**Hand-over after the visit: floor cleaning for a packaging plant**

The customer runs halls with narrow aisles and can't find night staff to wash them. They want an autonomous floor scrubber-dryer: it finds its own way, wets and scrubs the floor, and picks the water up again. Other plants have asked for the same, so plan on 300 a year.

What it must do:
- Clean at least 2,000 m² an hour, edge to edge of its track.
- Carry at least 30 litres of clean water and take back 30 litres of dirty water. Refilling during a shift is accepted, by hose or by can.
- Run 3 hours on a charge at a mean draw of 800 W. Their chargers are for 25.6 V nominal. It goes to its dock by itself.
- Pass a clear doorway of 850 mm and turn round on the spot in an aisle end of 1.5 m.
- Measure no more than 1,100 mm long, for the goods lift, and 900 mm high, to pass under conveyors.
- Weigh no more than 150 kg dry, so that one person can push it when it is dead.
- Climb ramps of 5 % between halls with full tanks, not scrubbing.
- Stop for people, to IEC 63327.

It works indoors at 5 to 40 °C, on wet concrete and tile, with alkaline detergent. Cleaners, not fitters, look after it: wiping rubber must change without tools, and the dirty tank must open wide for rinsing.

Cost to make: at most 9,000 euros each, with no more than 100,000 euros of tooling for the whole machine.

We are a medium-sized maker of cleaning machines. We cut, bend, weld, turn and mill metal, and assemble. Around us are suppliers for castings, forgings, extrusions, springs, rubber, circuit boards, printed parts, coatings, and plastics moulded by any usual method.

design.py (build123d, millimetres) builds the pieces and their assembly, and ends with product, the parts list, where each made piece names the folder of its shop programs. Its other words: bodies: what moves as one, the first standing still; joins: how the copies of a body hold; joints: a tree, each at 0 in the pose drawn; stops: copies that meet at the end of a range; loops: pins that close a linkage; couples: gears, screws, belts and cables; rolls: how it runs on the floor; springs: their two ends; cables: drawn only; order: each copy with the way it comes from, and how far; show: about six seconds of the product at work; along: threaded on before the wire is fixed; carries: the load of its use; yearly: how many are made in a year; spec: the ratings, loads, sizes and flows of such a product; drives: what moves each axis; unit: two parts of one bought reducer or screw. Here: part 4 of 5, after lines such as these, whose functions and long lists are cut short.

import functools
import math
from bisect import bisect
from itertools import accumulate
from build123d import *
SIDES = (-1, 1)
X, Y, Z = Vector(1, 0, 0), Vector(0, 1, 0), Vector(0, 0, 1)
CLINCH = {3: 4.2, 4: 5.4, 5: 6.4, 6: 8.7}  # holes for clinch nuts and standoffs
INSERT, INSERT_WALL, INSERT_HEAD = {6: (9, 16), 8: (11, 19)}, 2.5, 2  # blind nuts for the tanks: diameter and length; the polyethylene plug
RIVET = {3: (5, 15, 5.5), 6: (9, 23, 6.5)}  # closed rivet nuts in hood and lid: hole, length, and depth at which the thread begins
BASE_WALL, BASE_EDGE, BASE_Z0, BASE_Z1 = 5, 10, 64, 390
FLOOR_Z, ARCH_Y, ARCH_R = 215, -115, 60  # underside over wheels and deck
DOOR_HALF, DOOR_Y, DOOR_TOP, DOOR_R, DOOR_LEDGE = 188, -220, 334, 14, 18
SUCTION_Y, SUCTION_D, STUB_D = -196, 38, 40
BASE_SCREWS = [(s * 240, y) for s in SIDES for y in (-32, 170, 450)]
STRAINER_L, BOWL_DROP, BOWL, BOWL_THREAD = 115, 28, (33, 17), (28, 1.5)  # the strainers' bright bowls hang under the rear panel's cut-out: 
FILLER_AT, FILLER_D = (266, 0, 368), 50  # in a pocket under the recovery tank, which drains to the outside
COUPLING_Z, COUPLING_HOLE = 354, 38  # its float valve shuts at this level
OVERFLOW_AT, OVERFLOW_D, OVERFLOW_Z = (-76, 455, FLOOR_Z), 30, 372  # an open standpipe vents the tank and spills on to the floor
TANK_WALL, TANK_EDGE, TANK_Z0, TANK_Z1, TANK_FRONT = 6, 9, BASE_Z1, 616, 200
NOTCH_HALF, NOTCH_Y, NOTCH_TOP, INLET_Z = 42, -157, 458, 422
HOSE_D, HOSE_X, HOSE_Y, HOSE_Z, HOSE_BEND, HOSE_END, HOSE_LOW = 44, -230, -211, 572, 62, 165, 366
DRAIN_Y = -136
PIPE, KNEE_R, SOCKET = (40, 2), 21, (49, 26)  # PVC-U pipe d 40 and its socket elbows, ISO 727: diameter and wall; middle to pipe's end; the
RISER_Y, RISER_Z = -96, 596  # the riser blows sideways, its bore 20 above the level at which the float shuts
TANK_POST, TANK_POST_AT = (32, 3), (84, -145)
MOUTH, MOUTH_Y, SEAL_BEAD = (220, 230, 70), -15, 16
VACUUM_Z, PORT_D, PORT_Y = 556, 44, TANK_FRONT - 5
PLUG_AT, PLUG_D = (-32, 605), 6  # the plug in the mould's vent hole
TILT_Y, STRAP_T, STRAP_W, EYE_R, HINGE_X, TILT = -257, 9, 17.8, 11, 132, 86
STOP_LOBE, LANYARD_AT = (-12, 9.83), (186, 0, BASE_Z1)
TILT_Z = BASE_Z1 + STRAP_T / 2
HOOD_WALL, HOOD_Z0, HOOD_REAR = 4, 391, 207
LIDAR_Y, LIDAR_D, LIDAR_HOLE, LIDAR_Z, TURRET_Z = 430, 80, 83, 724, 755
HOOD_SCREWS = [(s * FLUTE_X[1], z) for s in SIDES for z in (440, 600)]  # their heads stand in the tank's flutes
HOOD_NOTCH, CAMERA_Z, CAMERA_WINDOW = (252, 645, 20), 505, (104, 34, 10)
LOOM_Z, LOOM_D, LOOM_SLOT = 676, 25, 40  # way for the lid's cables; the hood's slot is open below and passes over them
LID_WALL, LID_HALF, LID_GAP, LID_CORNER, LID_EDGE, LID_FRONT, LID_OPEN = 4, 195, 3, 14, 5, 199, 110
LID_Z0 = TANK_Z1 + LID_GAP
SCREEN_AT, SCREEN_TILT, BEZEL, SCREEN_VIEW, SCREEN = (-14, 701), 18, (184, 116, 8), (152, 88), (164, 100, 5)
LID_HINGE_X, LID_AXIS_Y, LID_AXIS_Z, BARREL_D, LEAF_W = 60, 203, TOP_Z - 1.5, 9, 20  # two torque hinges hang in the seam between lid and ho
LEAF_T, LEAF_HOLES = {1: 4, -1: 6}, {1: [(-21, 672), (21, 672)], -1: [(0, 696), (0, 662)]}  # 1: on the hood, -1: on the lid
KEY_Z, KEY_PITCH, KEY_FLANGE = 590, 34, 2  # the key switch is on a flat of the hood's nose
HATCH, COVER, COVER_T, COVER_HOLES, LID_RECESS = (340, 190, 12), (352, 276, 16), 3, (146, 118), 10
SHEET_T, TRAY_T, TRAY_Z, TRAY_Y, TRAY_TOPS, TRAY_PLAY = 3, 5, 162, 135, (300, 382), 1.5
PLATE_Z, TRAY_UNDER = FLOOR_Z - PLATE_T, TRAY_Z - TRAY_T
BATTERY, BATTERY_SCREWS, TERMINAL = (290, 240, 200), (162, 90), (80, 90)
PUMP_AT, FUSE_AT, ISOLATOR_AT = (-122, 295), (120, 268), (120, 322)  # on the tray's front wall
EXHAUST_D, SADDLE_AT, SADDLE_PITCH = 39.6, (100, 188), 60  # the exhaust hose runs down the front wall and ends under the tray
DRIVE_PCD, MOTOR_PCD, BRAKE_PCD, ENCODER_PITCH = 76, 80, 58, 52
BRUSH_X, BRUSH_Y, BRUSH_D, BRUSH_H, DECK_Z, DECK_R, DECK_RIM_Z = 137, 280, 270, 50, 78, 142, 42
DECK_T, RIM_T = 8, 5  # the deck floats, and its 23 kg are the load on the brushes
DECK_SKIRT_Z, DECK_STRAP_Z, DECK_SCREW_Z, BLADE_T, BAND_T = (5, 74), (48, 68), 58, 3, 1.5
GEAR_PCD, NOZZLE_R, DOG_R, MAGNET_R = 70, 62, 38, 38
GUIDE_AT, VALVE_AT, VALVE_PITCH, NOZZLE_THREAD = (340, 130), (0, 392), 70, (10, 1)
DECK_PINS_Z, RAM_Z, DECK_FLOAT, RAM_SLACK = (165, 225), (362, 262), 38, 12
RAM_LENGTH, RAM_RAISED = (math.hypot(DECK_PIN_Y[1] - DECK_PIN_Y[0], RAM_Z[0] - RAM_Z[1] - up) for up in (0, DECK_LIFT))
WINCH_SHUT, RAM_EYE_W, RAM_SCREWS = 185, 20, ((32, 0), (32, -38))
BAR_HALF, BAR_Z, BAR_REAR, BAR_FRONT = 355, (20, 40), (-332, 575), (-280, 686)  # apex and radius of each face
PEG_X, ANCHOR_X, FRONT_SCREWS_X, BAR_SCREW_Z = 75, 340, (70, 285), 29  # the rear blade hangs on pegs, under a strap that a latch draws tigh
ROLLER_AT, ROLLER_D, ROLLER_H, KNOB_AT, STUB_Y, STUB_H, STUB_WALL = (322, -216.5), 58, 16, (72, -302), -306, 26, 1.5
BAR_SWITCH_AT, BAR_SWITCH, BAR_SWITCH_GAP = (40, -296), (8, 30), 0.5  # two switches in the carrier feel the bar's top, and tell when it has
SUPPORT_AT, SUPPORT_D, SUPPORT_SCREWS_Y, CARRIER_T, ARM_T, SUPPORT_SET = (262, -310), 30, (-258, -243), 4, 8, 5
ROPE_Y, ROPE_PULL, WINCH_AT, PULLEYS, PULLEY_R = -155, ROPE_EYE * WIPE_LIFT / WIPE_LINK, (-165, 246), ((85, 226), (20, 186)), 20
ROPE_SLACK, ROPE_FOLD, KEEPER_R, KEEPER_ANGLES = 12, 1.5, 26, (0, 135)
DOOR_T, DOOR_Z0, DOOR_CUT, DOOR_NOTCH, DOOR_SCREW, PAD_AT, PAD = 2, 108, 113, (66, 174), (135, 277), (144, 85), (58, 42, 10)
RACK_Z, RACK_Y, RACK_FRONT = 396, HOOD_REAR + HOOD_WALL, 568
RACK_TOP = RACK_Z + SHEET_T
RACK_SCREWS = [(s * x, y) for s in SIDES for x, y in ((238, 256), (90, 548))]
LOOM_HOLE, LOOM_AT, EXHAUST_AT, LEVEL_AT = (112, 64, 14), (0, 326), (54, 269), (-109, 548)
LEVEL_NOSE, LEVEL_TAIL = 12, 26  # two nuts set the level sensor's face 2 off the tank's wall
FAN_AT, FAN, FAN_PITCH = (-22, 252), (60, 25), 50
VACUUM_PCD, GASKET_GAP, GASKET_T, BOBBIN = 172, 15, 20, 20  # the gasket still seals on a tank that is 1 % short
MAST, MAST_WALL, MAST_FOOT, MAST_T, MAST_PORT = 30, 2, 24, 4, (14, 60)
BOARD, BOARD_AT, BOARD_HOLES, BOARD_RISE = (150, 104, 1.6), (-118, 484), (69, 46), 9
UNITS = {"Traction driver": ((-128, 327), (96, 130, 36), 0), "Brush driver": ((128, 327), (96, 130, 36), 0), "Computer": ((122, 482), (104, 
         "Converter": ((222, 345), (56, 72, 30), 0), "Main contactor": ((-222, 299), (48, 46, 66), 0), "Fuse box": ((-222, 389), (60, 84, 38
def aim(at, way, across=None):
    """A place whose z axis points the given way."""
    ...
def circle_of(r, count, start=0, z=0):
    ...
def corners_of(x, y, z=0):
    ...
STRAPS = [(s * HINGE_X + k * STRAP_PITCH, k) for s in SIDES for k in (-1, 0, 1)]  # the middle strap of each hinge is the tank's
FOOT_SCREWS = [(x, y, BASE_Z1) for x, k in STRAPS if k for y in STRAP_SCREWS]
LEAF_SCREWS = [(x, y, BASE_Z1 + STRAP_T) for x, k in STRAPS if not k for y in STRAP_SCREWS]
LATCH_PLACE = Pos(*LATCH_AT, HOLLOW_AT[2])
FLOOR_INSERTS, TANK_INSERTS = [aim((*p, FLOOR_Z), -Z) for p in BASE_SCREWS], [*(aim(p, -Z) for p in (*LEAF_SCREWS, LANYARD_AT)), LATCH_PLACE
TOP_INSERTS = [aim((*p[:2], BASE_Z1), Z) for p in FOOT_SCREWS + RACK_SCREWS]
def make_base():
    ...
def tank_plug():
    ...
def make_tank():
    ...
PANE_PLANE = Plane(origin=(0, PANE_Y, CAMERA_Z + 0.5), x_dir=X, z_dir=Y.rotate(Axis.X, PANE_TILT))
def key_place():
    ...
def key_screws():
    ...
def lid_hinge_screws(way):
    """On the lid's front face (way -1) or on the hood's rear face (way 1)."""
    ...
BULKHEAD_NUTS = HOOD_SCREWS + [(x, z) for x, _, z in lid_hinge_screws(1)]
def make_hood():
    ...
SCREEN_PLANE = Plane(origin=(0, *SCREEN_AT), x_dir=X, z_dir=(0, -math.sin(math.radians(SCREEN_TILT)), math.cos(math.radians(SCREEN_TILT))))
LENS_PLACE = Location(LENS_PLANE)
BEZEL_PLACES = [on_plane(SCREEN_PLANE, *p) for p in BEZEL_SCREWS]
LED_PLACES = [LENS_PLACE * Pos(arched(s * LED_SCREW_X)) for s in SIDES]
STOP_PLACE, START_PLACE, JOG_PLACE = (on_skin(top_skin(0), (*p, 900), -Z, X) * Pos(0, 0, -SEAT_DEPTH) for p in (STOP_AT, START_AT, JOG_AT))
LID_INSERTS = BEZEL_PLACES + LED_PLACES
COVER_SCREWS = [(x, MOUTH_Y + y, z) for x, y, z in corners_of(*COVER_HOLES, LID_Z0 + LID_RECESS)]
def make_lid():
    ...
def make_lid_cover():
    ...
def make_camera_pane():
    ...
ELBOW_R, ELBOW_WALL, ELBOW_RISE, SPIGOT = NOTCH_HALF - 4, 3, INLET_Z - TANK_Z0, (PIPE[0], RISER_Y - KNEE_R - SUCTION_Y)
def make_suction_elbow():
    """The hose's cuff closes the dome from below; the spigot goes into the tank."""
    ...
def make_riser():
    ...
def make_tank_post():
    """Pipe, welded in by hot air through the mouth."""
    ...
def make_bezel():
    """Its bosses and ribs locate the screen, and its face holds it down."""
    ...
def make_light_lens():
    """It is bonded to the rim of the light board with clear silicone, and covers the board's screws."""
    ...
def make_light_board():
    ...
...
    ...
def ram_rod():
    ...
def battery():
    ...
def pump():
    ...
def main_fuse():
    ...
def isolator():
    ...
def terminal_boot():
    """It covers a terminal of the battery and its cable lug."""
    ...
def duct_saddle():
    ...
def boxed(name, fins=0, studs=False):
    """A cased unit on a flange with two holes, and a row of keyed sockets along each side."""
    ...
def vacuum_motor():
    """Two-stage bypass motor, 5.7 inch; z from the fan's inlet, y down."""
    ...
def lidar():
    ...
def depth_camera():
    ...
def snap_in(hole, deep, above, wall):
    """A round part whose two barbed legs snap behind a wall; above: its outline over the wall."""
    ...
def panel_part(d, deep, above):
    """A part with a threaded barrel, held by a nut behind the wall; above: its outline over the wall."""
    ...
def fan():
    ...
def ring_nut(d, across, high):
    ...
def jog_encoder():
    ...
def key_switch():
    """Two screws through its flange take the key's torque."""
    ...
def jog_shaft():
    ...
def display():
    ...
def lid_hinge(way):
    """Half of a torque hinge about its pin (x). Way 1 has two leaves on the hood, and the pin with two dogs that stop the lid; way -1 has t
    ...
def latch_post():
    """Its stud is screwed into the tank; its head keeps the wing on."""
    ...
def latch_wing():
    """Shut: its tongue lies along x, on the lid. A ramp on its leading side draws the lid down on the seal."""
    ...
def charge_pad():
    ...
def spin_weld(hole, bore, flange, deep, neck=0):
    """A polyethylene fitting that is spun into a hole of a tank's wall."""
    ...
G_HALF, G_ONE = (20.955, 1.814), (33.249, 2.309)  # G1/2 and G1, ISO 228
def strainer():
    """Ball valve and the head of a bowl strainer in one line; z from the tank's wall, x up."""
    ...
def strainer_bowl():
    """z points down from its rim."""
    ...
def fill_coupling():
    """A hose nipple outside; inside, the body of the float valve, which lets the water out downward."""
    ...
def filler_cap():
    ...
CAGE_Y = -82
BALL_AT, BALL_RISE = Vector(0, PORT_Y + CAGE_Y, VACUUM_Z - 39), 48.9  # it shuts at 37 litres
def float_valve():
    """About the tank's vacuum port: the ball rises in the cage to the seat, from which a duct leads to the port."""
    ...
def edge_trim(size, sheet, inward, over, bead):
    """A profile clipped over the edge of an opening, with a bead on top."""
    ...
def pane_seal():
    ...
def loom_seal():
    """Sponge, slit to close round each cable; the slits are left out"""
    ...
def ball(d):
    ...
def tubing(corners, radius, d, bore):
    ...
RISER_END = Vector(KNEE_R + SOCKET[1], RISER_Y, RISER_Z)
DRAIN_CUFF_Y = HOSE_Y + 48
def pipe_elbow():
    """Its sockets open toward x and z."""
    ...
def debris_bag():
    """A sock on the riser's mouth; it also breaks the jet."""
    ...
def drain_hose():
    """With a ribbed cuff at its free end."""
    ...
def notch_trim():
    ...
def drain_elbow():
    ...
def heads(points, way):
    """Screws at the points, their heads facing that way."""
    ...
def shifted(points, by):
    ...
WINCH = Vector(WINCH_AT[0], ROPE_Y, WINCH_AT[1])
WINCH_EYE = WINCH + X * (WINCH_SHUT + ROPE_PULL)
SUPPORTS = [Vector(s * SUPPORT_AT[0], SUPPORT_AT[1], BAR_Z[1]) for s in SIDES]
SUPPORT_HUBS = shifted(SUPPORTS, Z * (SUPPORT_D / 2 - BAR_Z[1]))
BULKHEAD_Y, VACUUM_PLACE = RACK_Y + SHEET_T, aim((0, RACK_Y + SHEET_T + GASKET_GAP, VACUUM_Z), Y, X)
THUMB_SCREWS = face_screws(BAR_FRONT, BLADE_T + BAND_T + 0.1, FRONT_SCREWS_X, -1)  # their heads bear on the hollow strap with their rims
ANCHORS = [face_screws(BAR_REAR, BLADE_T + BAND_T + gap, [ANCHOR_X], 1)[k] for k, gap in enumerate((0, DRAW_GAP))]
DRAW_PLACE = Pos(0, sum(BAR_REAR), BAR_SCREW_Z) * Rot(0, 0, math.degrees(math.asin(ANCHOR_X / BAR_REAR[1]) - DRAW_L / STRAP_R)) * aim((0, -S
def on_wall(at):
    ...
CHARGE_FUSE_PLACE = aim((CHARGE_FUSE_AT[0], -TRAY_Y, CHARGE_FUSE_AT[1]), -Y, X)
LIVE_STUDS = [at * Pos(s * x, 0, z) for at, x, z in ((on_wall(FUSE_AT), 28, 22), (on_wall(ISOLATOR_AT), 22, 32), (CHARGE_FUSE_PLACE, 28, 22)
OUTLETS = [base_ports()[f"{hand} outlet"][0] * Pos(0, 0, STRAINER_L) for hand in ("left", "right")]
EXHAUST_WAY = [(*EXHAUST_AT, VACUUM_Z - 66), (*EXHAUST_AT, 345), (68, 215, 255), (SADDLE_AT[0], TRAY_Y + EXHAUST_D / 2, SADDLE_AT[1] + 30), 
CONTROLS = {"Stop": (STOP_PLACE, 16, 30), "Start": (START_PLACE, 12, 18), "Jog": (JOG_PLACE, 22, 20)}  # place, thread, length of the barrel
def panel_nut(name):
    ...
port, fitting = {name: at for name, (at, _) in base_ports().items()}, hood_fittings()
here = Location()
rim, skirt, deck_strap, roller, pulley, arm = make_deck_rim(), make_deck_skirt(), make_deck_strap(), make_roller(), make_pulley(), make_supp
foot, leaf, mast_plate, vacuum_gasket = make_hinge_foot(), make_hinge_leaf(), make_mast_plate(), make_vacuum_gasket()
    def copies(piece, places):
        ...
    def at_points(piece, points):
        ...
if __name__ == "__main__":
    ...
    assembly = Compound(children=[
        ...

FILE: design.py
        here * make_rear_blade(),  # Rear blade-1
        here * make_rear_strap(),  # Rear strap-1
        here * make_front_blade(),  # Front blade-1
        here * make_front_strap(),  # Front strap-1
        *copies(dowel(*PEG), face_screws(BAR_REAR, BLADE_T - 0.8 - PEG[1], [PEG_X], 1)),  # Blade peg
        ANCHORS[0] * screw("button", 5, 12),  # Anchor screw-1
        ANCHORS[1] * screw("button", 5, 16),  # Long anchor screw-1
        DRAW_PLACE * draw_latch(),  # Strap latch-1
        *copies(thumb_screw(), THUMB_SCREWS),  # Thumb screw
        *at_points(tube(8, 0, -35, 0), shifted(KNOBS, Z * 16)),  # Knob stud
        *at_points(arm, SUPPORTS),  # Support arm
        *at_points(screw("button", 5, 16), shifted(SUPPORT_SCREWS, Z * ARM_T)),  # Support screw
        *at_points(support_fork(), SUPPORTS),  # Support fork
        *copies(plain_wheel(SUPPORT_D, 14.6, 5.1), heads(SUPPORT_HUBS, X)),  # Support wheel
        *at_points(wing_knob(), shifted(KNOBS, Z * CARRIER_T) + shifted(SUPPORTS, Z * ARM_T)),  # Wing knob
        *at_points(roller, shifted(ROLLERS, Z * 0.2)),  # End roller
        *copies(shoulder_screw(ROLLER_PIN, ROLLER_H), heads(shifted(ROLLERS, Z * ROLLER_H), Z) + heads(shifted(GUIDES, Z * -ROLLER_H), -Z)),  # Roller screw
        Pos(WINCH) * ram_case(WINCH_SHUT, ROPE_PULL + ROPE_SLACK),  # Squeegee actuator-1
        Pos(WINCH_EYE) * ram_rod(),  # Squeegee actuator rod-1
        *copies(screw("button", 5, 12), heads(WINCH_SCREWS, Y)),  # Actuator screw
        *copies(tube(PULLEY_HUB_D, PULLEY_THREAD + 0.2, 0, PULLEY_SPACER), heads(PULLEY_SEATS, -Y)),  # Pulley spacer
        *copies(pulley, heads(shifted(PULLEY_SEATS, Y * -(PULLEY_SPACER + 0.2)), -Y)),  # Pulley
        *copies(shoulder_screw(PULLEY_PIN, PULLEY_L + 0.4), heads(shifted(PULLEY_SEATS, Y * -(PULLEY_SPACER + PULLEY_L + 0.4)), -Y)),  # Pulley screw
        *copies(ring_nut(PULLEY_THREAD, 16, 5), heads(shifted(PULLEY_SEATS, Y * TRAY_T), Y)),  # Pulley nut
        *copies(ring_nut(6, 10, 3), heads(shifted(GUIDES, Z * DECK_T), Z)),  # Lock nut
        *copies(screw("button", 5, 30), heads(shifted(KEEPERS, Y * TRAY_T), Y)),  # Keeper screw

        Pos(0, 0, TRAY_Z) * battery(),  # Battery-1
        *at_points(terminal_boot(), [(s * TERMINAL[0], TERMINAL[1], TRAY_Z + BATTERY[2] + 6) for s in SIDES]),  # Terminal boot
        *at_points(screw("cap", 6, 12), corners_of(*BATTERY_SCREWS, TRAY_Z + 3)),  # Battery screw
        *copies(clinch_nut(6), heads(corners_of(*BATTERY_SCREWS, TRAY_UNDER), -Z) + heads([(x, BULKHEAD_Y, z) for x, z in BULKHEAD_NUTS], Y)),  # Clinch nut
        on_wall(PUMP_AT) * pump(),  # Pump-1
        on_wall(FUSE_AT) * main_fuse(),  # Main fuse-1
        on_wall(ISOLATOR_AT) * isolator(),  # Isolator-1
        CHARGE_FUSE_PLACE * main_fuse(),  # Charge fuse-1
        *copies(solid_of([(3.8, 0), (6.5, 0), (6.5, 12), (5.4, 17), (4.1, 17), (4.1, 6), (3.8, 6)]), LIVE_STUDS),  # Stud boot
        on_wall(SADDLE_AT) * duct_saddle(),  # Duct saddle-1
        *copies(screw("button", 5, 8), heads(shifted(WALL_SCREWS, Y * 3), Y) + heads(shifted(CHARGE_SCREWS, Y * -3), -Y) + heads(shifted(SADDLE_SCREWS, Y * 3), Y)),  # Wall screw

        here * make_base(),  # Base-1
        *copies(blind_nut(8, *INSERT[8]), FLOOR_INSERTS),  # Base insert
        *copies(insert_plug(8), FLOOR_INSERTS),  # Base insert plug
        *copies(screw("button", 8, 16), heads([(*p, PLATE_Z) for p in BASE_SCREWS], -Z)),  # Base screw
        *copies(blind_nut(6, *INSERT[6]), TOP_INSERTS + TANK_INSERTS),  # Insert
        *copies(insert_plug(6), TOP_INSERTS + TANK_INSERTS),  # Insert plug
        *copies(blind_nut(6, *RIVET[6]), heads(COVER_SCREWS, -Z)),  # Rivet nut
        *copies(spin_weld(24, G_HALF[0], 34, 9), [port["left outlet"], port["right outlet"], port["level"]]),  # Tank boss
        *copies(strainer(), [port["left outlet"], port["right outlet"]]),  # Strainer
        *copies(strainer_bowl(), [at * aim((-BOWL_DROP, 0, 0), -X, Z) for at in OUTLETS]),  # Strainer bowl
        port["coupling"] * spin_weld(COUPLING_HOLE, G_ONE[0], 50, 9),  # Fill boss-1
        port["coupling"] * fill_coupling(),  # Fill coupling-1
        port["overflow"] * spin_weld(OVERFLOW_D, 26, 44, OVERFLOW_Z - FLOOR_Z, 20),  # Overflow-1
        port["filler"] * spin_weld(FILLER_D, 42, 64, BASE_WALL, 15),  # Filler neck-1
        port["filler"] * filler_cap(),  # Filler cap-1
        port["level"] * solid_of([(0, -50), (8, -50), (8, -8), (G_HALF[0] / 2, -8), (G_HALF[0] / 2, 3), (13, 3), (13, 9), (6, 9), (6, 13), (0, 13)]),  # Low level switch-1
        *copies(door_post(), heads(DOOR_POSTS, -Y)),  # Panel post
        *copies(screw("button", 6, 12), heads(shifted(DOOR_POSTS, Y * TRAY_T), Y) + heads(shifted(DOOR_POSTS, Y * (DOOR_Y - DOOR_T + TRAY_Y)), -Y)),  # Panel screw
        here * make_rear_panel(),  # Rear panel-1
        here * notch_trim(),  # Notch trim-1
        *copies(charge_pad(), [aim((s * PAD_AT[0], DOOR_Y - DOOR_T, PAD_AT[1]), -Y, X) for s in SIDES]),  # Charging pad
        *copies(screw("button", 4, 8), heads(PAD_SCREWS, Y)),  # Pad screw

        here * make_rack(),  # Rack-1
        *at_points(tube(16, 6.4, 0, RACK_Z - BASE_Z1), [(*p, BASE_Z1) for p in RACK_SCREWS]),  # Rack spacer
        *at_points(screw("button", 6, 20), [(*p, RACK_TOP) for p in RACK_SCREWS]),  # Rack screw
        unit_place("Traction driver") * boxed("Traction driver", 10),  # Traction driver-1
        unit_place("Brush driver") * boxed("Brush driver", 10),  # Brush driver-1
        unit_place("Computer") * boxed("Computer", 12),  # Computer-1
        unit_place("Converter") * boxed("Converter", 6),  # Converter-1
        unit_place("Main contactor") * boxed("Main contactor", studs=True),  # Main contactor-1
        unit_place("Fuse box") * boxed("Fuse box", studs=True),  # Fuse box-1
        unit_place("Safety module") * boxed("Safety module"),  # Safety module-1
        *copies(screw("cap", 4, 8), [at * Pos(0, 0, 3) for name in UNITS for at in unit_screws(name)]),  # Unit screw
        Pos(*FAN_AT, RACK_TOP) * fan(),  # Fan-1
        *at_points(screw("cap", 4, 30), shifted(FAN_SCREWS, Z * FAN[1])),  # Fan screw
        *copies(clinch_nut(4), heads(shifted(RACK_NUTS, Z * -SHEET_T), -Z)),  # Rack nut
        *at_points(tube(CLINCH[3], 3, 0, SHEET_T + BOARD_RISE), BOARD_POSTS),  # Board standoff
        Pos(*BOARD_AT, RACK_TOP + BOARD_RISE) * make_io_board(),  # IO board-1
        *at_points(screw("pan", 3, 6), shifted(BOARD_POSTS, Z * (SHEET_T + BOARD_RISE + BOARD[2]))),  # Board screw
        Pos(0, LIDAR_Y, RACK_TOP + MAST_T) * make_mast(),  # Mast-1
        *at_points(mast_plate, [(0, LIDAR_Y, RACK_TOP), (0, LIDAR_Y, LIDAR_Z - MAST_T)]),  # Mast plate
        *copies(clinch_nut(5), heads(shifted(MAST_SCREWS, Z * -SHEET_T), -Z)),  # Mast nut
        *copies(screw("cap", 5, 10), heads(shifted(MAST_SCREWS, Z * MAST_T), Z) + heads(shifted(MAST_SCREWS, Z * (MAST_L + MAST_T)), -Z)),  # Mast screw
        Pos(0, LIDAR_Y, LIDAR_Z) * lidar(),  # Lidar-1
        aim((0, RACK_FRONT, CAMERA_Z), Y, X) * depth_camera(),  # Depth camera-1
        *copies(screw("cap", 3, 8), heads(CAMERA_SCREWS, -Y)),  # Camera screw
        VACUUM_PLACE * vacuum_motor(),  # Vacuum motor-1
        *copies(solid_of([(0, 7), (2.5, 7), (2.5, 0), (7.5, 0), (7.5, BOBBIN), (2.5, BOBBIN), (2.5, BOBBIN - 7), (0, BOBBIN - 7)]), heads(shifted(BOBBINS, Y * SHEET_T), Y)),  # Motor mount
        *copies(screw("button", 5, 8), heads(BOBBINS, -Y) + heads(shifted(BOBBINS, Y * (SHEET_T + BOBBIN + 3)), Y)),  # Mount screw
        *copies(vacuum_gasket, [aim((0, RACK_Y, VACUUM_Z), -Y), aim((0, BULKHEAD_Y, VACUUM_Z), Y)]),  # Vacuum gasket

        here * tubing(EXHAUST_WAY, 40, EXHAUST_D, 35),  # Exhaust duct-1
        Pos(*EXHAUST_AT, VACUUM_Z - 77) * tube(EXHAUST_D + 1.6, EXHAUST_D, 0, 9),  # Duct clip-1
        aim((LEVEL_AT[0], BULKHEAD_Y, LEVEL_AT[1]), Y) * tube(18, 0, -LEVEL_NOSE, LEVEL_TAIL),  # High level sensor-1
        *copies(ring_nut(18, 24, 4), [aim((LEVEL_AT[0], y, LEVEL_AT[1]), Y * s, Z) for y, s in zip((RACK_Y, BULKHEAD_Y), SIDES)]),  # Sensor nut
        aim((0, BULKHEAD_Y, LOOM_Z), Y) * solid_of([(10, -7.5), (LOOM_D / 2, -7.5), (LOOM_D / 2, 0), (16, 0), (16, 16), (13, 22), (10, 22)]),  # Loom gland-1
        aim((0, RACK_Y, LOOM_Z), -Y, X) * ring_nut(LOOM_D, 30, 4),  # Gland nut-1
        Pos(*LOOM_AT, RACK_TOP) * edge_trim(LOOM_HOLE, SHEET_T, 1.5, 4, 1.5),  # Loom trim-1
        Pos(*LOOM_AT, RACK_Z) * loom_seal(),  # Loom seal-1
        here * make_hood(),  # Hood-1
        Location(PANE_PLANE) * make_camera_pane(),  # Camera pane-1
        Location(PANE_PLANE) * pane_seal(),  # Pane seal-1
        Pos(0, LIDAR_Y, TURRET_Z) * solid_of([(LIDAR_D / 2 - 0.3, -HOOD_WALL), (LIDAR_HOLE / 2 + 0.2, -HOOD_WALL), (LIDAR_HOLE / 2 + 0.2, 0), (43.5, 0), (43, 2), (LIDAR_D / 2 - 0.9, 2), (LIDAR_D / 2 - 0.9, 0)]),  # Lidar seal-1
        *copies(tube(18, 6.4, 0, 1.6), heads([(x, HOOD_REAR, z) for x, z in HOOD_SCREWS], -Y)),  # Hood washer
        *copies(screw("button", 6, 16), heads([(x, HOOD_REAR - 1.6, z) for x, z in HOOD_SCREWS], -Y)),  # Hood screw
        *copies(snap_in(18, 16, [(12, 0), (11, 2.5)], HOOD_WALL), fitting["sonar"] + REAR_SONARS),  # Sonar
        fitting["antenna"][0] * snap_in(18, 12, [(19, 0), (18, 9, 4)], HOOD_WALL),  # Antenna-1
        fitting["beacon"][0] * snap_in(18, 12, [(13, 0), (12, 13, 7)], HOOD_WALL),  # Beacon-1
        *copies(blind_nut(3, *RIVET[3]), key_screws()),  # Hood insert
        key_place() * key_switch(),  # Key switch-1
        *copies(screw("pan", 3, 12), [at * Pos(0, 0, KEY_FLANGE) for at in key_screws()]),  # Key switch screw

        *at_points(foot, [(x, TILT_Y, TILT_Z) for x, k in STRAPS if k]),  # Hinge foot
        *copies(leaf, [Pos(x, TILT_Y, TILT_Z) * Rot(0, 180, 0) for x, k in STRAPS if not k]),  # Hinge leaf
        *copies(screw("countersunk", 6, 20), heads(shifted(FOOT_SCREWS, Z * STRAP_T), Z) + heads(shifted(LEAF_SCREWS, Z * -STRAP_T), -Z)),  # Hinge screw
        here * make_tank(),  # Recovery tank-1
        *at_points(make_tank_post(), [(s * TANK_POST_AT[0], TANK_POST_AT[1], TANK_Z0 + TANK_WALL) for s in SIDES]),  # Tank post
        tank_plug() * solid_of([(0, -TANK_WALL), (PLUG_D / 2 + 0.15, -TANK_WALL), (PLUG_D / 2 + 0.15, 0), (4.5, 0), (4, 1), (0, 1)]),  # Vent plug-1
        Pos(0, MOUTH_Y, TANK_Z1) * edge_trim(MOUTH, TANK_WALL, 4, 12, SEAL_BEAD),  # Mouth seal-1
        aim((0, NOTCH_Y, INLET_Z), Y) * tube(46.6, 39, 0, TANK_WALL),  # Inlet grommet-1
        Pos(0, SUCTION_Y, TANK_Z0) * make_suction_elbow(),  # Suction elbow-1
        Pos(0, SUCTION_Y, TANK_Z0) * solid_of([(SUCTION_D / 2, -14), (SUCTION_D / 2 + 2, -14), (SUCTION_D / 2 + 2, 0), (ELBOW_R - ELBOW_WALL + 0.9, 0), (ELBOW_R - ELBOW_WALL + 0.6, 12), (SUCTION_D / 2, 12)]),  # Hose cuff-1
        Pos(0, RISER_Y, INLET_Z + KNEE_R) * make_riser(),  # Riser-1
        *copies(pipe_elbow(), [aim((0, RISER_Y, INLET_Z), Z, -Y), aim((0, RISER_Y, RISER_Z), -Z, X)]),  # Riser elbow
        Pos(RISER_END) * debris_bag(),  # Debris bag-1
        aim((0, PORT_Y, VACUUM_Z), Y) * spin_weld(PORT_D, 38, 74, 25),  # Vacuum port-1
        Pos(0, PORT_Y, VACUUM_Z) * float_valve(),  # Float valve-1
        Pos(0, PORT_Y + CAGE_Y, VACUUM_Z) * solid_of([(0, -68), (34, -68, 4), (34, 24), (29.6, 24), (29.6, -64), (0, -64)]),  # Demister-1
        aim((0, PORT_Y, VACUUM_Z), -Y) * tube(PORT_D + 4.2, PORT_D - 1, 8, 25),  # Float cuff-1
        aim(LANYARD_AT, -Z) * tube(14, 6.4, 0, 1.5),  # Lanyard eye-1
        aim(Vector(LANYARD_AT) - Z * 1.5, -Z) * screw("button", 6, 12),  # Lanyard screw-1
        Pos(BALL_AT) * ball(44),  # Float ball-1
        Pos(HOSE_X, DRAIN_Y, TANK_Z0) * drain_elbow(),  # Drain elbow-1
        here * drain_hose(),  # Drain hose-1
        aim((HOSE_X, DRAIN_CUFF_Y, HOSE_LOW), -Y) * tube(HOSE_D + 1.6, HOSE_D, 3, 15),  # Hose clip-1
        aim((HOSE_END - 14, HOSE_Y, HOSE_Z), X) * solid_of([(0, -18), (18, -18), (18, 0), (HOSE_D / 2 - 1, 0), (HOSE_D / 2 - 1, 13, 4), (0, 13)]),  # Hose plug-1

        here * make_lid(),  # Lid-1
        Pos(0, MOUTH_Y, LID_Z0 + LID_RECESS - COVER_T) * make_lid_cover(),  # Lid cover-1
        *copies(tube(18, 6.4, 0, 1.6), heads(shifted(COVER_SCREWS, Z * -COVER_T), -Z)),  # Cover washer
        *copies(screw("button", 6, 20), heads(shifted(COVER_SCREWS, Z * (-COVER_T - 1.6)), -Z)),  # Cover screw
        aim((0, LID_FRONT, LOOM_Z), Y) * solid_of([(10, -LID_WALL), (LOOM_D / 2 + 0.3, -LID_WALL), (LOOM_D / 2 + 0.3, 0), (16, 0), (16, 2), (10, 2, 1.5)]),  # Loom grommet-1
        *at_points(lid_hinge(1), [(s * LID_HINGE_X, LID_AXIS_Y, LID_AXIS_Z) for s in SIDES]),  # Lid hinge base
        *at_points(lid_hinge(-1), [(s * LID_HINGE_X, LID_AXIS_Y, LID_AXIS_Z) for s in SIDES]),  # Lid hinge wing
        *copies(tube(18, 6.4, 0, 1.6), heads(shifted(lid_hinge_screws(-1), Y * -LID_WALL), -Y)),  # Lid washer
        *copies(screw("button", 6, 12), heads(shifted(lid_hinge_screws(-1), Y * (-LID_WALL - 1.6)), -Y)),  # Lid screw
        *copies(screw("button", 6, 16), heads(shifted(lid_hinge_screws(1), Y * -LEAF_T[1]), -Y)),  # Lid hinge screw
        LATCH_PLACE * latch_post(),  # Latch post-1
        LATCH_PLACE * latch_wing(),  # Latch wing-1
        *copies(blind_nut(3, *RIVET[3]), LID_INSERTS),  # Lid insert
        Location(SCREEN_PLANE) * display(),  # Touch screen-1
        Location(SCREEN_PLANE) * make_bezel(),  # Screen bezel-1
        *copies(screw("pan", 3, 16), [at * Pos(0, 0, BEZEL[2] - 2.6) for at in BEZEL_PLACES]),  # Bezel screw
        LENS_PLACE * make_light_board(),  # Light board-1
        *copies(screw("pan", 3, 12), [at * Pos(0, 0, BOARD[2]) for at in LED_PLACES]),  # Light board screw
        LENS_PLACE * make_light_lens(),  # Light lens-1
        STOP_PLACE * panel_part(16, 30, [(10, 0), (10, 4), (6, 4), (6, 10), (13, 10), (13, 18, 5)]),  # Stop button-1
        START_PLACE * panel_part(12, 18, [(7.5, 0), (7.5, 2), (5, 2), (5, 4, 1)]),  # Start button-1
        JOG_PLACE * jog_encoder(),  # Jog encoder-1
        JOG_PLACE * jog_shaft(),  # Jog shaft-1
        JOG_PLACE * Pos(0, 0, 4) * make_jog_wheel(),  # Jog wheel-1
        JOG_PLACE * Pos(0, 0, 19) * screw("button", 4, 10),  # Jog screw-1
        panel_nut("Stop"),  # Stop nut-1
        panel_nut("Start"),  # Start nut-1
        panel_nut("Jog"),  # Jog nut-1
    ])


# ---------------------------------------------------------------- the product

def each(name, *numbers):
    """Copies by number: each("Pin", 4) is 1 to 4, each("Pin", 3, 4) is 3 to 4."""
    return [f"{name}-{k}" for k in range(numbers[0] if len(numbers) > 1 else 1, numbers[-1] + 1)]


def made(name, material, finish, **more):
    return {name: {"folder": name.lower().replace(" ", "_"), "material": material, "finish": finish, **more}}


def unit(name, finish, grams, material="steel", **more):
    return {"bought": name, "finish": finish, "material": material, "grams": grams, **more}


def standard(name, finish="stainless steel", **more):
    return {"bought": name, "finish": finish, **more}


PITCH = {3: 0.5, 4: 0.7, 5: 0.8, 6: 1, 8: 1.25, 10: 1.5}


def thread(d, points, way, depth, male=False, pitch=None):
    return [{"male": male, "d": d, "pitch": pitch or PITCH[d], "from": list(Vector(p)), "to": list(Vector(p) + way * depth)} for p in points]


def put(names, way=None, travel=40, **more):
    return {"put": [names] if isinstance(names, str) else names, **({"from": list(way), "travel": travel} if way is not None else {}), **more}


def put_each(name, places, first=1, travel=30):
    """Screws and fittings that each come along their own axis."""
    return [put(f"{name}-{first + k}", Plane(at).z_dir, travel) for k, at in enumerate(places)]


def group(name, *steps):
    return {"group": name, "steps": list(steps)}


def hinge(name, on, at, axis, moves=None, **more):
    return {"name": name, "type": "hinge", "on": on, "moves": moves or name, "at": list(Vector(at)), "axis": list(axis), **more}


STEEL, STRONG, STAINLESS, ALU, BLACK, WHITE = "mild steel S235", "structural steel S355", "stainless steel 304", "aluminium 6061-T6", "black paint", "#e9e8e4 plastic"
O = [(0, 0, 0)]
WHEEL = "non-marking drive wheel 200 x 50, siped polyurethane tread on a die-cast centre, bore 20 with keyway DIN 6885, 250 kg"
TRACTION = "brushless motor 24 V 200 W 3000 rpm, IP65"
REDUCER = "planetary reducer 25:1, size 90, hollow output 20, IP65"
BRAKE = "enclosed spring-applied brake 24 V 8 W 2 N m with latching hand release, IP65"
ENCODER = "incremental encoder 5 V 1000 lines, hollow shaft, sealed cap, IP65"
GEAR_MOTOR = "brushless gear motor 24 V 250 W, 20:1, 150 rpm, IP65"
CASTER, SUPPORT = "swivel caster 100 x 34, plate, 80 kg", "fixed stem caster 30 x 15, M8"
DECK_RAM, WINCH_RAM = (f"linear actuator 24 V 1.5 A {newtons} N 9 mm/s, self-locking lead screw, limit switches set to {stroke:.0f} mm" for newtons, stroke in ((1000, RAM_LENGTH - RAM_RAISED + RAM_SLACK), (600, ROPE_PULL + ROPE_SLACK)))
LID_HINGE, JOG, FLOAT = "concealed torque hinge 4 N m with stop", "rotary encoder 5 V with detents, shaft 10, M22 x 1", "float shut-off valve 38 with cage and ball"
SWIVEL, STRAINER = "swivel elbow for stretch hose 32 x 38, with cuff 40", "ball valve with strainer G1/2, stainless bowl"
LATCH = "quarter-turn wing latch with stops and detents, stud M6"

PIECES = {
    **made("Base", "HDPE", "#1c1d1f plastic"), **made("Recovery tank", "HDPE", WHITE), **made("Hood", "HDPE", WHITE), **made("Lid", "HDPE", WHITE),
    **made("Hinge foot", ALU, "white paint"), **made("Hinge leaf", ALU, "white paint"), **made("Suction elbow", "ABS", "#26272b plastic"),
    **made("Vacuum gasket", "foam", "black foam"), **made("Screen bezel", "ABS", "black plastic"),
    **made("Light lens", "acrylic", "#19b4ff plastic"), **made("Light board", "FR4", "white"), **made("IO board", "FR4", "green"), **made("Jog wheel", "ABS", WHITE),
    **made("Top plate", STEEL, BLACK), **made("Rail", STRONG, BLACK), **made("Battery tray", STEEL, BLACK), **made("Caster plate", STRONG, BLACK), **made("Frame tower", STEEL, BLACK), **made("Stop post", STEEL, BLACK),
    **made("Front skirt", STEEL, BLACK), **made("Rear panel", STEEL, BLACK),
    **made("Bearing housing", ALU, "aluminium"), **made("Axle", STAINLESS, "stainless steel"), **made("Seal sleeve", STAINLESS, "stainless steel"),
    **made("Deck plate", STEEL, BLACK, threads=thread(NOZZLE_THREAD[0], NOZZLES, -Z, DECK_T, False, NOZZLE_THREAD[1])), **made("Deck rim", STEEL, BLACK), **made("Deck tower", STEEL, BLACK), **made("Deck skirt", "rubber NBR", "#2a2a2a rubber"), **made("Deck strap", STAINLESS, "stainless steel"),
    **made("Brush hub", ALU, "aluminium"), **made("Deck link", STEEL, "zinc steel"), **made("Squeegee link", STEEL, BLACK), **made("Long pin", "stainless steel 420", "stainless steel"), **made("Short pin", STAINLESS, "stainless steel"),
    **made("Spindle", STAINLESS, "stainless steel"), **made("Yoke", STEEL, BLACK), **made("Carrier", STEEL, BLACK, threads=thread(BAR_SWITCH[0], BAR_SWITCHES, -Z, CARRIER_T, False, 1)), **made("Carrier bracket", STEEL, BLACK), **made("Hose stub", STEEL, BLACK),
    **made("Squeegee bar", "aluminium A356", "aluminium"), **made("Rear blade", "rubber NR", "#d9836f rubber"), **made("Front blade", "rubber NR", "#d9836f rubber"),
    **made("Rear strap", STAINLESS, "stainless steel"), **made("Front strap", STAINLESS, "stainless steel"), **made("Support arm", STEEL, BLACK),
    **made("End roller", "acetal (POM)", "#f26a38 plastic", folder="roller"), **made("Guide roller", "acetal (POM)", "black plastic", folder="roller"), **made("Pulley", "acetal (POM)", "white plastic"),
    **made("Rack", "aluminium 5052-H32", "aluminium"), **made("Mast", STEEL, BLACK), **made("Mast plate", STEEL, BLACK),
    **made("Lid cover", "aluminium 5052-H32", "aluminium"), **made("Tank post", "HDPE", WHITE), **made("Riser", "PVC", "grey plastic"), **made("Camera pane", "acrylic", "clear"),
    **made("Centring fork", STEEL, BLACK), **made("Centring spring", STAINLESS, "stainless steel"),

    "Wheel": unit(WHEEL, "aluminium", 860, "aluminium A380"), "Tyre": unit(WHEEL, "#55575a rubber", 480, "TPU"),
    "Reducer case": unit(REDUCER, "blackened steel", 1900, threads=thread(6, circle_of(DRIVE_PCD / 2, 4, 45, REDUCER_L), -Z, 14) + thread(5, MOTOR_SCREWS, Z, 10)),
    "Reducer output": unit(REDUCER, "steel", 175), "Reducer input": unit(REDUCER, "steel", 100),
    "Motor stator": unit(TRACTION, BLACK, 1150, threads=thread(4, BRAKE_SCREWS, Z, 8)), "Motor rotor": unit(TRACTION, "steel", 500),
    "Brake": unit(BRAKE, "zinc steel", 480, threads=thread(3, ENCODER_SCREWS, Z, 7)), "Brake disc": unit(BRAKE, "steel", 60),
    "Encoder": unit(ENCODER, "black plastic", 35, "PBT-GF30"), "Encoder disc": unit(ENCODER, "steel", 10),
    "Brush motor": unit(GEAR_MOTOR, "dark grey paint", 3400, threads=thread(6, circle_of(GEAR_PCD / 2, 4, 45), Z, 14)),
    "Brush shaft": unit(GEAR_MOTOR, "steel", 400, threads=thread(8, [(0, 0, BRUSH_H + 0.5 - DECK_TOP)], Z, 19)),
    "Brush": unit("disc brush 270, polypropylene bristles, steel magnet plate", "#3b6fb5 plastic", 750, "PP"),
    "Deck actuator": unit(DECK_RAM, "aluminium", 750), "Deck actuator rod": unit(DECK_RAM, "stainless steel", 170),
    "Squeegee actuator": unit(WINCH_RAM, "aluminium", 750, threads=thread(5, [(x, 20, z) for x, z in RAM_SCREWS], -Y, 12)), "Squeegee actuator rod": unit(WINCH_RAM, "stainless steel", 170),
    "Caster mount": unit(CASTER, "zinc steel", 250), "Caster fork": unit(CASTER, "zinc steel", 320), "Caster wheel": unit(CASTER, "#77797c rubber", 260, "TPU"),
    "Support fork": unit(SUPPORT, BLACK, 30, threads=thread(8, [(0, 0, -SUPPORT_SET)], Z, 25, True)), "Support wheel": unit(SUPPORT, "black plastic", 12, "PA6"),
    "Battery": unit("lithium iron phosphate battery pack 25.6 V 100 Ah with protection (BMS), thermistor and charge gauge on CAN", "#23456e paint", 25000),
    "Charge fuse": unit("fuse 60 A in holder, 58 V", "black plastic", 90, "PA6-GF30 V0"), "Fan": unit("fan 60 x 25, 12 V 3 W, 40 m3/h", "black plastic", 60, "PBT-GF30 V0"),
    "Main fuse": unit("fuse 80 A in holder, 58 V", "black plastic", 90, "PA6-GF30 V0"), "Isolator": unit("battery isolator switch 48 V 100 A", "#b4231c plastic", 170, "PA6-GF30 V0"),
    "Main contactor": unit("contactor 24 V coil, 100 A, with mirror contact", "black plastic", 350, "PBT-GF30 V0"), "Fuse box": unit("fuse and relay box 32 V, 6 self-resetting breakers, 30 A relay", "black plastic", 240, "PA6-GF30 V0"),
    "Safety module": unit("two-channel safety controller 24 V 3 W, force-guided contacts 6 A, monitored reset, speed and direction monitor", "#e0b81c plastic", 260, "PC-ABS V0"),
    "Terminal boot": unit("battery terminal boot for 16 mm2", "#b4231c rubber", 6, "rubber EPDM"), "Stud boot": unit("insulating boot for an M8 stud", "#b4231c rubber", 1.6, "rubber EPDM"),
    "Front cliff sensor": unit("time-of-flight drop sensor 5 V, slanted, IP67", "black plastic", 14, "PC"), "Rear cliff sensor": unit("time-of-flight drop sensor 5 V, snap-in 18, IP67", "black plastic", 8, "PC"),
    "Traction driver": unit("two-channel brushless motor driver 24 V, 2 x 30 A peak, CAN, safe torque off", "aluminium", 480, ALU),
    "Brush driver": unit("two-channel brushless motor driver 24 V, 2 x 30 A peak, CAN, safe torque off", "aluminium", 480, ALU),
    "Computer": unit("fanless navigation computer 12 V 25 W with inertial unit, Wi-Fi and 4G", "dark grey paint", 950, ALU), "Converter": unit("DC-DC converter 24 V to 12 V 10 A with enable input", "aluminium", 260, ALU),
    "Lidar": unit("3D lidar 12 V 9 W, 16 lines", "#17181a plastic", 620, ALU, threads=thread(5, corners_of(MAST_FOOT, MAST_FOOT), Z, 9)), "Low lidar": unit("2D lidar 12 V 3 W with two switching outputs for its stop field", "black plastic", 170, "PC"),
    "Depth camera": unit("stereo depth camera 5 V 3 W, USB", "#17181a plastic", 110, ALU, threads=thread(3, [(x, 0, 0) for x, _, _ in CAMERA_SCREWS], Z, 6)),
    "Sonar": unit("ultrasonic sensor 5 V, snap-in 18", "dark grey plastic", 12, "ABS"), "Antenna": unit("puck antenna Wi-Fi and 4G, snap-in 18", "black plastic", 30, "ABS"),
    "Beacon": unit("signal lamp LED 24 V 0.5 W, snap-in 18", "white plastic", 15, "PC"), "Safety edge": unit("safety edge 24 V, self-adhesive", "black rubber", 420, "rubber EPDM"),
    "Bar switch": unit("inductive switch 24 V, M8 x 1, range 2 on aluminium, IP67, with coiled lead", "stainless steel", 12, STAINLESS, threads=thread(BAR_SWITCH[0], [(0, 0, BAR_SWITCH[1])], -Z, BAR_SWITCH[1], True, 1)),
    "Low level switch": unit("float switch 24 V, G1/2", "white plastic", 20, "PP", threads=thread(G_HALF[0], [(0, 0, 3)], -Z, 11, True, G_HALF[1])),
    "High level sensor": unit("capacitive level sensor 24 V, range 15, M18 x 1", "#d8a21a plastic", 30, "PBT-GF30", threads=thread(18, [(0, 0, LEVEL_TAIL)], -Z, LEVEL_TAIL + LEVEL_NOSE, True, 1)),
    "Sensor nut": unit("thin nut M18 x 1", "#d8a21a plastic", 2, "PBT-GF30", threads=thread(18, O, Z, 4, False, 1)),
    "Loom grommet": unit("flanged grommet 25 x 20", "black rubber", 2, "rubber EPDM"), "Loom trim": unit("clip-on edge trim for 3 mm, endless", "black rubber", 10, "rubber EPDM"),
    "Loom gland": unit("cable gland M25 x 1.5 with a slit insert for three cables", "black plastic", 12, "PA6", threads=thread(LOOM_D, O, -Z, 7.5, True, 1.5)),
    "Gland nut": unit("thin nut M25 x 1.5", "black plastic", 2, "PA6", threads=thread(LOOM_D, O, Z, 4, False, 1.5)),
    "Loom seal": unit("slit sponge cable entry 110 x 62", "black foam", 4, "foam"), "Lidar seal": unit("collar seal 80 x 83", "black rubber", 4, "rubber EPDM"),
    "Notch trim": unit("clip-on edge trim for 2 mm", "black rubber", 9, "rubber EPDM"), "Pane seal": unit("glazing rubber for 4 and 2 mm, endless", "black rubber", 10, "rubber EPDM"),
    "Touch screen": unit("touch screen 7 inch 12 V 4 W", "#c9d6ff plastic", 280, "glass"),
    "Stop button": unit("emergency stop button M16 x 1, three opening contacts, 24 V 3 A", "#d2202a plastic", 25, "PA6", threads=thread(16, O, -Z, 30, True, 1)),
    "Start button": unit("push button M12 x 1, two contacts, 24 V 1 A", "#4f7d55 plastic", 10, "PA6", threads=thread(12, O, -Z, 18, True, 1)),
    "Key switch": unit("flanged key switch off, run, push, 24 V 2 A", "dark grey plastic", 45),
    "Jog encoder": unit(JOG, "black plastic", 30, "PBT-GF30", threads=thread(22, O, -Z, 20, True, 1)), "Jog shaft": unit(JOG, "stainless steel", 18, threads=thread(4, [(0, 0, 15)], -Z, 9)),
    **{f"{name} nut": unit(f"serrated panel nut M{d} x 1", "nickel", round(d / 6, 1), "brass", threads=thread(d, O, Z, 3, False, 1)) for name, (_, d, _) in CONTROLS.items()},
    "Charging pad": unit("charging contact 30 V 50 A on an insulating block", "#6b6e70 plastic", 90, "PA6-GF30 V0", threads=thread(4, [(s * 20, 0, 0) for s in SIDES], Z, 8)),
    "Vacuum motor": unit("bypass vacuum motor 24 V 350 W, 11.8 kPa, with its own cooling fan", "zinc steel", 2400),
    "Motor mount": unit("rubber mount 15 x 20, M5 both ends", "black rubber", 9, "rubber NR", threads=thread(5, [(0, 0, 0), (0, 0, BOBBIN - 7)], Z, 7)),
    "Buffer": unit("rubber sleeve 11.5 x 16 x 20", "black rubber", 2, "rubber EPDM"),
    "Pump": unit("diaphragm pump 24 V 20 W, 2.4 l/min", "black plastic", 620, "PP"), "Water valve": unit("solenoid valve 24 V 5 W, normally shut, twin outlet", "brass", 190, "brass"),
    "Strainer": unit(STRAINER, "#3a3c3e plastic", 90, "PP", threads=thread(G_HALF[0], [(0, 0, 3)], -Z, 11, True, G_HALF[1]) + thread(BOWL_THREAD[0], [(-BOWL_DROP, 0, STRAINER_L)], -X, 8, True, BOWL_THREAD[1])),
    "Strainer bowl": unit(STRAINER, "stainless steel", 65, STAINLESS, threads=thread(BOWL_THREAD[0], O, Z, 10, False, BOWL_THREAD[1])),
    "Fill coupling": unit("quick coupling with check valve and float shut-off, 6 bar, G1", "grey plastic", 60, "acetal (POM)", threads=thread(G_ONE[0], [(0, 0, 3)], -Z, 11, True, G_ONE[1])),
    "Fill boss": unit("spin-weld boss G1", "black plastic", 6, "HDPE", threads=thread(G_ONE[0], [(0, 0, 3)], -Z, 12, False, G_ONE[1])),
    "Overflow": unit("spin-weld overflow and vent standpipe 26 x 30", "black plastic", 32, "HDPE"),
    "Tank boss": unit("spin-weld boss G1/2", "black plastic", 4, "HDPE", threads=thread(G_HALF[0], [(0, 0, 3)], -Z, 12, False, G_HALF[1])),
    "Filler neck": unit("spin-weld filler neck 50", "black plastic", 15, "HDPE", threads=thread(FILLER_D, [(0, 0, 15)], -Z, 11, True, 3)),
    "Filler cap": unit("tank cap 50", "#2c63b8 plastic", 15, "PP", threads=thread(FILLER_D, [(0, 0, 4)], Z, 11, False, 3)),
    "Nozzle": unit("hose barb 9, M10 x 1", "brass", 15, "brass", threads=thread(NOZZLE_THREAD[0], O, -Z, 12, True, NOZZLE_THREAD[1])),
    "Vacuum port": unit("spin-weld port 44", "white plastic", 20, "HDPE"), "Drain elbow": unit("spin-weld elbow 36", "#15162e plastic", 22, "HDPE"),
    "Float valve": unit(FLOAT, "grey plastic", 120, "PP"), "Float ball": unit(FLOAT, "white plastic", 9, "PP"), "Float cuff": unit("rubber cuff 43 x 48 x 17", "black rubber", 7, "rubber EPDM"),
    "Lanyard eye": unit("eye terminal M6 of a polyester lanyard 4 x 580", "stainless steel", 1.4, STAINLESS),
    "Mouth seal": unit("clip-on edge seal for 6 mm with sponge bead, endless", "black rubber", 70, "foam"), "Vent plug": unit("blanking plug 6", "black rubber", 0.2, "rubber EPDM"),
    "Hose cuff": unit("screw-on cuff 70 for stretch hose 32 x 38", "black rubber", 36, "rubber EPDM"), "Exhaust duct": unit("exhaust hose 35 x 40", "black rubber", 115, "rubber EPDM"),
    "Swivel cuff": unit(SWIVEL, "black rubber", 14, "rubber EPDM"), "Swivel elbow": unit(SWIVEL, "black plastic", 16, "PP"), "Duct saddle": unit("pipe saddle 40", "black plastic", 6, "PA6"),
    "Demister": unit("knitted mesh demister sock 60", "white fabric", 12, "fabric"),
    "Inlet grommet": unit("tank grommet 40 x 46", "black rubber", 4, "rubber EPDM"), "Riser elbow": unit("PVC-U socket elbow 90 degrees, d 40", "grey plastic", 70, "PVC"),
    "Debris bag": unit("mesh debris bag with elastic cuff", "white fabric", 15, "fabric"),
    "Drain hose": unit("drain hose 35 x 44 with cuffs", "#171a4d rubber", 330, "rubber EPDM"), "Hose plug": unit("hose plug 36", "#101126 plastic", 30, "PP"),
    "Hose clip": unit("hose clip 40-50", "stainless steel", 10, STAINLESS), "Duct clip": unit("hose clip 32-44", "stainless steel", 7, STAINLESS),
    "Lid hinge base": unit(LID_HINGE, "white paint", 75), "Lid hinge wing": unit(LID_HINGE, "white paint", 55, threads=thread(6, [(x, LID_FRONT - LID_AXIS_Y, z - LID_AXIS_Z) for x, z in LEAF_HOLES[-1]], Y, LEAF_T[-1])),
    "Latch post": unit(LATCH, "dark grey plastic", 6, "zinc", threads=thread(6, O, -Z, 12, True)), "Latch wing": unit(LATCH, "dark grey plastic", 9, "PA6-GF30"),
    "Strap latch": unit("over-centre draw latch 70 with loop, weld-on", "stainless steel", 18, STAINLESS),
    "Thumb screw": unit("knurled thumb screw DIN 653 M5 x 12", "stainless steel", 11, STAINLESS, threads=thread(5, O, -Z, 12, True)), "Blade peg": standard("ISO2338 5x12"),
    "Wing knob": unit("wing knob M8 with brass thread", "#f26a38 plastic", 9, "PA6", threads=thread(8, O, Z, 11)),

    "Inner ring": standard("BEARING 6204", "steel"), "Outer ring": standard("BEARING 6204", "steel"), "Lip seal": unit("shaft seal 25 x 35 x 7", "black rubber", 5, "rubber NBR"),
    "Key": unit("parallel key DIN 6885 A 6 x 6 x 20", "stainless steel", 5, STAINLESS), "End washer": unit("large washer 8.4 x 30 x 2.5", "stainless steel", 13, STAINLESS),
    **{f"{name} washer": unit("large washer 6.4 x 18 x 1.6", "stainless steel", 3, STAINLESS) for name in ("Hood", "Lid", "Cover")},
    "Wave washer": unit("wave spring washer 40 x 46.4 x 0.5 for a bearing seat of 47", "blackened steel", 2, "spring steel", flexible=True),
    "Pitch link": unit("turnbuckle M10 with two eye bolts and lock nuts", "zinc steel", 115), "Link spacer": unit("spacer 10.2 x 16 x 18", "white plastic", 3, "PA6"),
    "Link bush": unit("flanged polymer bush 10 x 12 x 4", "grey plastic", 1, "acetal (POM)"), "Yoke bush": unit("flanged polymer bush 16 x 18 x 4", "grey plastic", 1, "acetal (POM)"),
    "Actuator spacer": unit("spacer 10.2 x 16 x 34", "white plastic", 6, "PA6"), "Rack spacer": unit("spacer 6.4 x 16 x 6", "aluminium", 3, ALU),
    **{name: unit(f"blind spin-weld insert M{d}", "stainless steel", grams, STAINLESS, threads=thread(d, O, -Z, INSERT[d][1] - 1.5)) for name, d, grams in (("Insert", 6, 4), ("Base insert", 8, 7))},
    **{f"{name} plug": unit(f"blind spin-weld insert M{d}", "grey plastic", grams, "HDPE") for name, d, grams in (("Insert", 6, 1.8), ("Base insert", 8, 2.4))},
    **{name: unit(f"closed rivet nut M{d}, grip 4", "stainless steel", grams, STAINLESS, threads=thread(d, [(0, 0, -RIVET[d][2])], -Z, RIVET[d][1] - RIVET[d][2] - 1.5)) for name, d, grams in (("Lid insert", 3, 1.4), ("Hood insert", 3, 1.4), ("Rivet nut", 6, 6))},
    "Panel post": unit("hexagon standoff M6 x 85", "zinc steel", 50, threads=thread(6, [(0, 0, 0), (0, 0, -DOOR_Y - TRAY_Y - 14)], Z, 14)),
    "Roller screw": unit("shoulder screw ISO 7379 8 x 16, M6", "blackened steel", 13, STAINLESS, threads=thread(6, [(0, 0, -ROLLER_H)], -Z, 11, True)),
    "Pulley screw": unit("shoulder screw ISO 7379 12 x 20, M10", "stainless steel", 44, STAINLESS, threads=thread(PULLEY_THREAD, [(0, 0, -PULLEY_L - 0.4)], -Z, SHOULDER_SCREW[PULLEY_PIN][1], True)),
    "Pulley spacer": unit("spacer 10.2 x 20 x 5", "stainless steel", 9, STAINLESS), "Pulley nut": standard("ISO4035 M10"),
    "Pin clip": standard("DIN6799 8", flexible=True), "Magnet": standard("MAGNET 15x5", "nickel"), "Knob stud": standard("ROD M8x35"),
    "Low lidar washer": standard("ISO7089 M4"), "Lock nut": standard("ISO4035 M6"), "Clinch nut": standard("CLINCH M6"), "Mast nut": standard("CLINCH M5"), "Rack nut": standard("CLINCH M4"), "Board standoff": standard("STANDOFF M3x12"),
    **{f"{name} screw": standard(size) for size, names in {
        "ISO7380 M4x8": ["Pad"], "ISO7380 M4x10": ["Jog"], "ISO7380 M5x8": ["Skirt", "Wall", "Valve", "Mount"], "ISO7380 M5x10": ["Deck strap"], "ISO7380 M5x12": ["Anchor", "Actuator"], "ISO7380 M5x16": ["Support", "Long anchor"], "ISO7380 M5x30": ["Keeper"],
        "ISO7380 M6x12": ["Spindle", "Panel", "Lanyard", "Lid"], "ISO7380 M6x16": ["Hood", "Lid hinge", "Brush motor"], "ISO7380 M6x20": ["Rack", "Cover"], "ISO7380 M8x16": ["End", "Base"], "ISO4762 M3x8": ["Encoder", "Camera"],
        "ISO4762 M4x8": ["Unit", "Low lidar", "Cliff sensor"], "ISO4762 M4x30": ["Fan"], "ISO4762 M4x32": ["Brake"], "ISO4762 M5x10": ["Mast"], "ISO4762 M5x14": ["Motor"], "ISO4762 M5x25": ["Spring"], "ISO4762 M6x10": ["Caster"], "ISO4762 M6x12": ["Battery"],
        "ISO4762 M6x25": ["Housing"], "ISO4762 M8x10": ["Dog"], "ISO10642 M6x20": ["Hinge"], "ISO7045 M3x6": ["Board"], "ISO7045 M3x12": ["Light board", "Key switch"], "ISO7045 M3x16": ["Bezel"]}.items() for name in names},
}

HANDS = list(zip(("left", "right"), (1, 2), SIDES))


def of_side(name, k, count=1):
    """The copies on side k of a piece that has count on each side."""
    return each(name, (k - 1) * count + 1, k * count)


BODIES = {"frame": []}
for hand, k, s in HANDS:
    BODIES |= {
        f"{hand} wheel": [*(f"{name}-{k}" for name in ("Wheel", "Tyre", "Axle", "Seal sleeve", "Reducer output", "End washer", "End screw")), *of_side("Inner ring", k, 2), *of_side("Key", k, 2)],
        f"{hand} rotor": [f"{name}-{k}" for name in ("Motor rotor", "Reducer input", "Brake disc", "Encoder disc")],
        f"{hand} caster": [f"Caster fork-{k}"], f"{hand} caster wheel": [f"Caster wheel-{k}"],
        f"{hand} brush": [f"Brush-{k}", f"Brush hub-{k}", f"Brush shaft-{k}", f"End washer-{k + 2}", f"End screw-{k + 2}", *of_side("Dog screw", k, 3), *of_side("Magnet", k, 3)],
        f"{hand} guide roller": [f"Guide roller-{k}"], f"{hand} end roller": [f"End roller-{k}"], f"{hand} support wheel": [f"Support wheel-{k}"], f"pulley {k}": [f"Pulley-{k}"]}
BODIES |= {
    "lower deck link": ["Deck link-1", *each("Link bush", 4)], "upper deck link": ["Deck link-2", *each("Link bush", 5, 8)],
    "deck": ["Deck plate-1", "Deck tower-1", "Water valve-1", *(c for name in ("Deck rim", "Deck skirt", "Deck strap", "Brush motor", "Nozzle", "Lock nut", "Valve screw") for c in each(name, 2)), *each("Deck strap screw", 10), *each("Brush motor screw", 8),
             *each("Roller screw", 3, 4), *each("Long pin", 4, 6), *each("Pin clip", 4, 6), *each("Actuator spacer", 3, 4)],
    "float": ["Float ball-1"], "deck actuator": ["Deck actuator-1"], "deck actuator rod": ["Deck actuator rod-1"], "squeegee actuator rod": ["Squeegee actuator rod-1"],
    "yoke": ["Yoke-1", *each("Yoke bush", 2), *each("Short pin", 2), *each("Pin clip", 7, 8), *each("Link spacer", 2)],
    "lower squeegee link": ["Pitch link-1"], "upper squeegee link": ["Squeegee link-1", *each("Link bush", 9, 12)], "hose swivel": ["Swivel elbow-1"],
    "squeegee": [*(f"{name}-1" for name in ("Carrier", "Carrier bracket", "Hose stub", "Swivel cuff", "Squeegee bar", "Rear blade", "Rear strap", "Front blade", "Front strap", "Strap latch", "Anchor screw", "Long anchor screw")), *each("Thumb screw", 4), *each("Support screw", 4), *each("Wing knob", 4),
                 *(c for name in ("Knob stud", "Support arm", "Support fork", "Roller screw", "Blade peg", "Bar switch") for c in each(name, 2)), *each("Short pin", 3, 4), *each("Pin clip", 9, 10), *each("Link spacer", 3, 4)],
    "tank": [*(f"{name}-1" for name in ("Recovery tank", "Vent plug", "Mouth seal", "Inlet grommet", "Suction elbow", "Hose cuff", "Riser", "Debris bag", "Vacuum port", "Float valve", "Demister", "Float cuff", "Lanyard eye", "Lanyard screw", "Drain elbow", "Drain hose", "Hose clip", "Hose plug")),
             *each("Hinge leaf", 2), *each("Hinge screw", 9, 12), *each("Insert", 13, 18), *each("Insert plug", 13, 18), *each("Tank post", 2), *each("Riser elbow", 2), "Latch post-1"],
    "lid latch": ["Latch wing-1"],
    "lid": [*(f"{name}-1" for name in ("Lid", "Lid cover", "Loom grommet", "Touch screen", "Screen bezel", "Light board", "Light lens", "Stop button", "Start button", "Jog encoder")), *(f"{name} nut-1" for name in CONTROLS), *each("Lid insert", 6),
            *each("Light board screw", 2), *each("Lid hinge wing", 2), *(c for name in ("Bezel screw", "Lid washer", "Lid screw", "Rivet nut", "Cover washer", "Cover screw") for c in each(name, 4))],
    "jog wheel": ["Jog wheel-1", "Jog shaft-1", "Jog screw-1"]}


def joined(how, to, *names):
    return [[name, to, how] for name in names]


# Welds in steel are MIG fillets, but for the strap latch's spot welds; those in polyethylene are spin welds, but for the tank's posts. "crimp" is the setting of a rivet nut. Pipe threads and the nozzles are made up with sealant.
# "glue" on a screw or stud is medium thread-locker, which a key undoes, and on the riser solvent cement; the gaskets and the safety edge are self-adhesive
# "press" on the trims and the mouth seal is their clip-on carrier, and on debris bag and demister their elastic cuff
JOINS = [
    *joined("weld", "Top plate-1", *each("Rail", 2)), *joined("weld", "Battery tray-1", *each("Rail", 2), "Frame tower-1", "Centring fork-1", *each("Stop post", 2)), *joined("weld", "Caster plate-1", *each("Rail", 2)),
    *joined("weld", "Deck plate-1", *each("Deck rim", 2), "Deck tower-1"), *joined("weld", "Carrier-1", "Carrier bracket-1", "Hose stub-1"), *joined("weld", "Mast-1", *each("Mast plate", 2)),
    *joined("weld", "Base-1", *each("Tank boss", 3), "Fill boss-1", "Overflow-1", "Filler neck-1"), *joined("weld", "Recovery tank-1", "Vacuum port-1", "Drain elbow-1", *each("Tank post", 2)),
    *joined("weld", "Base-1", *each("Base insert plug", 6), *each("Insert plug", 12)), *joined("weld", "Recovery tank-1", *each("Insert plug", 13, 18)),
    *joined("crimp", "Hood-1", *each("Hood insert", 2)), *joined("crimp", "Lid-1", *each("Rivet nut", 4), *each("Lid insert", 6)),
    *joined("press", "Battery tray-1", *each("Clinch nut", 4)), *joined("press", "Rack-1", *each("Clinch nut", 5, 12), *each("Mast nut", 4), *each("Rack nut", 18), *each("Board standoff", 6), "Loom trim-1"),
    *joined("snap", "Hood-1", *each("Sonar", 4), "Antenna-1", "Beacon-1"), *joined("snap", "Centring fork-1", *each("Sonar", 5, 6), *each("Rear cliff sensor", 2)),
    *joined("press", "Battery-1", *each("Terminal boot", 2)), *(join for k, name in enumerate(("Main fuse-1", "Isolator-1", "Charge fuse-1"), 1) for join in joined("press", name, *of_side("Stud boot", k, 2))),
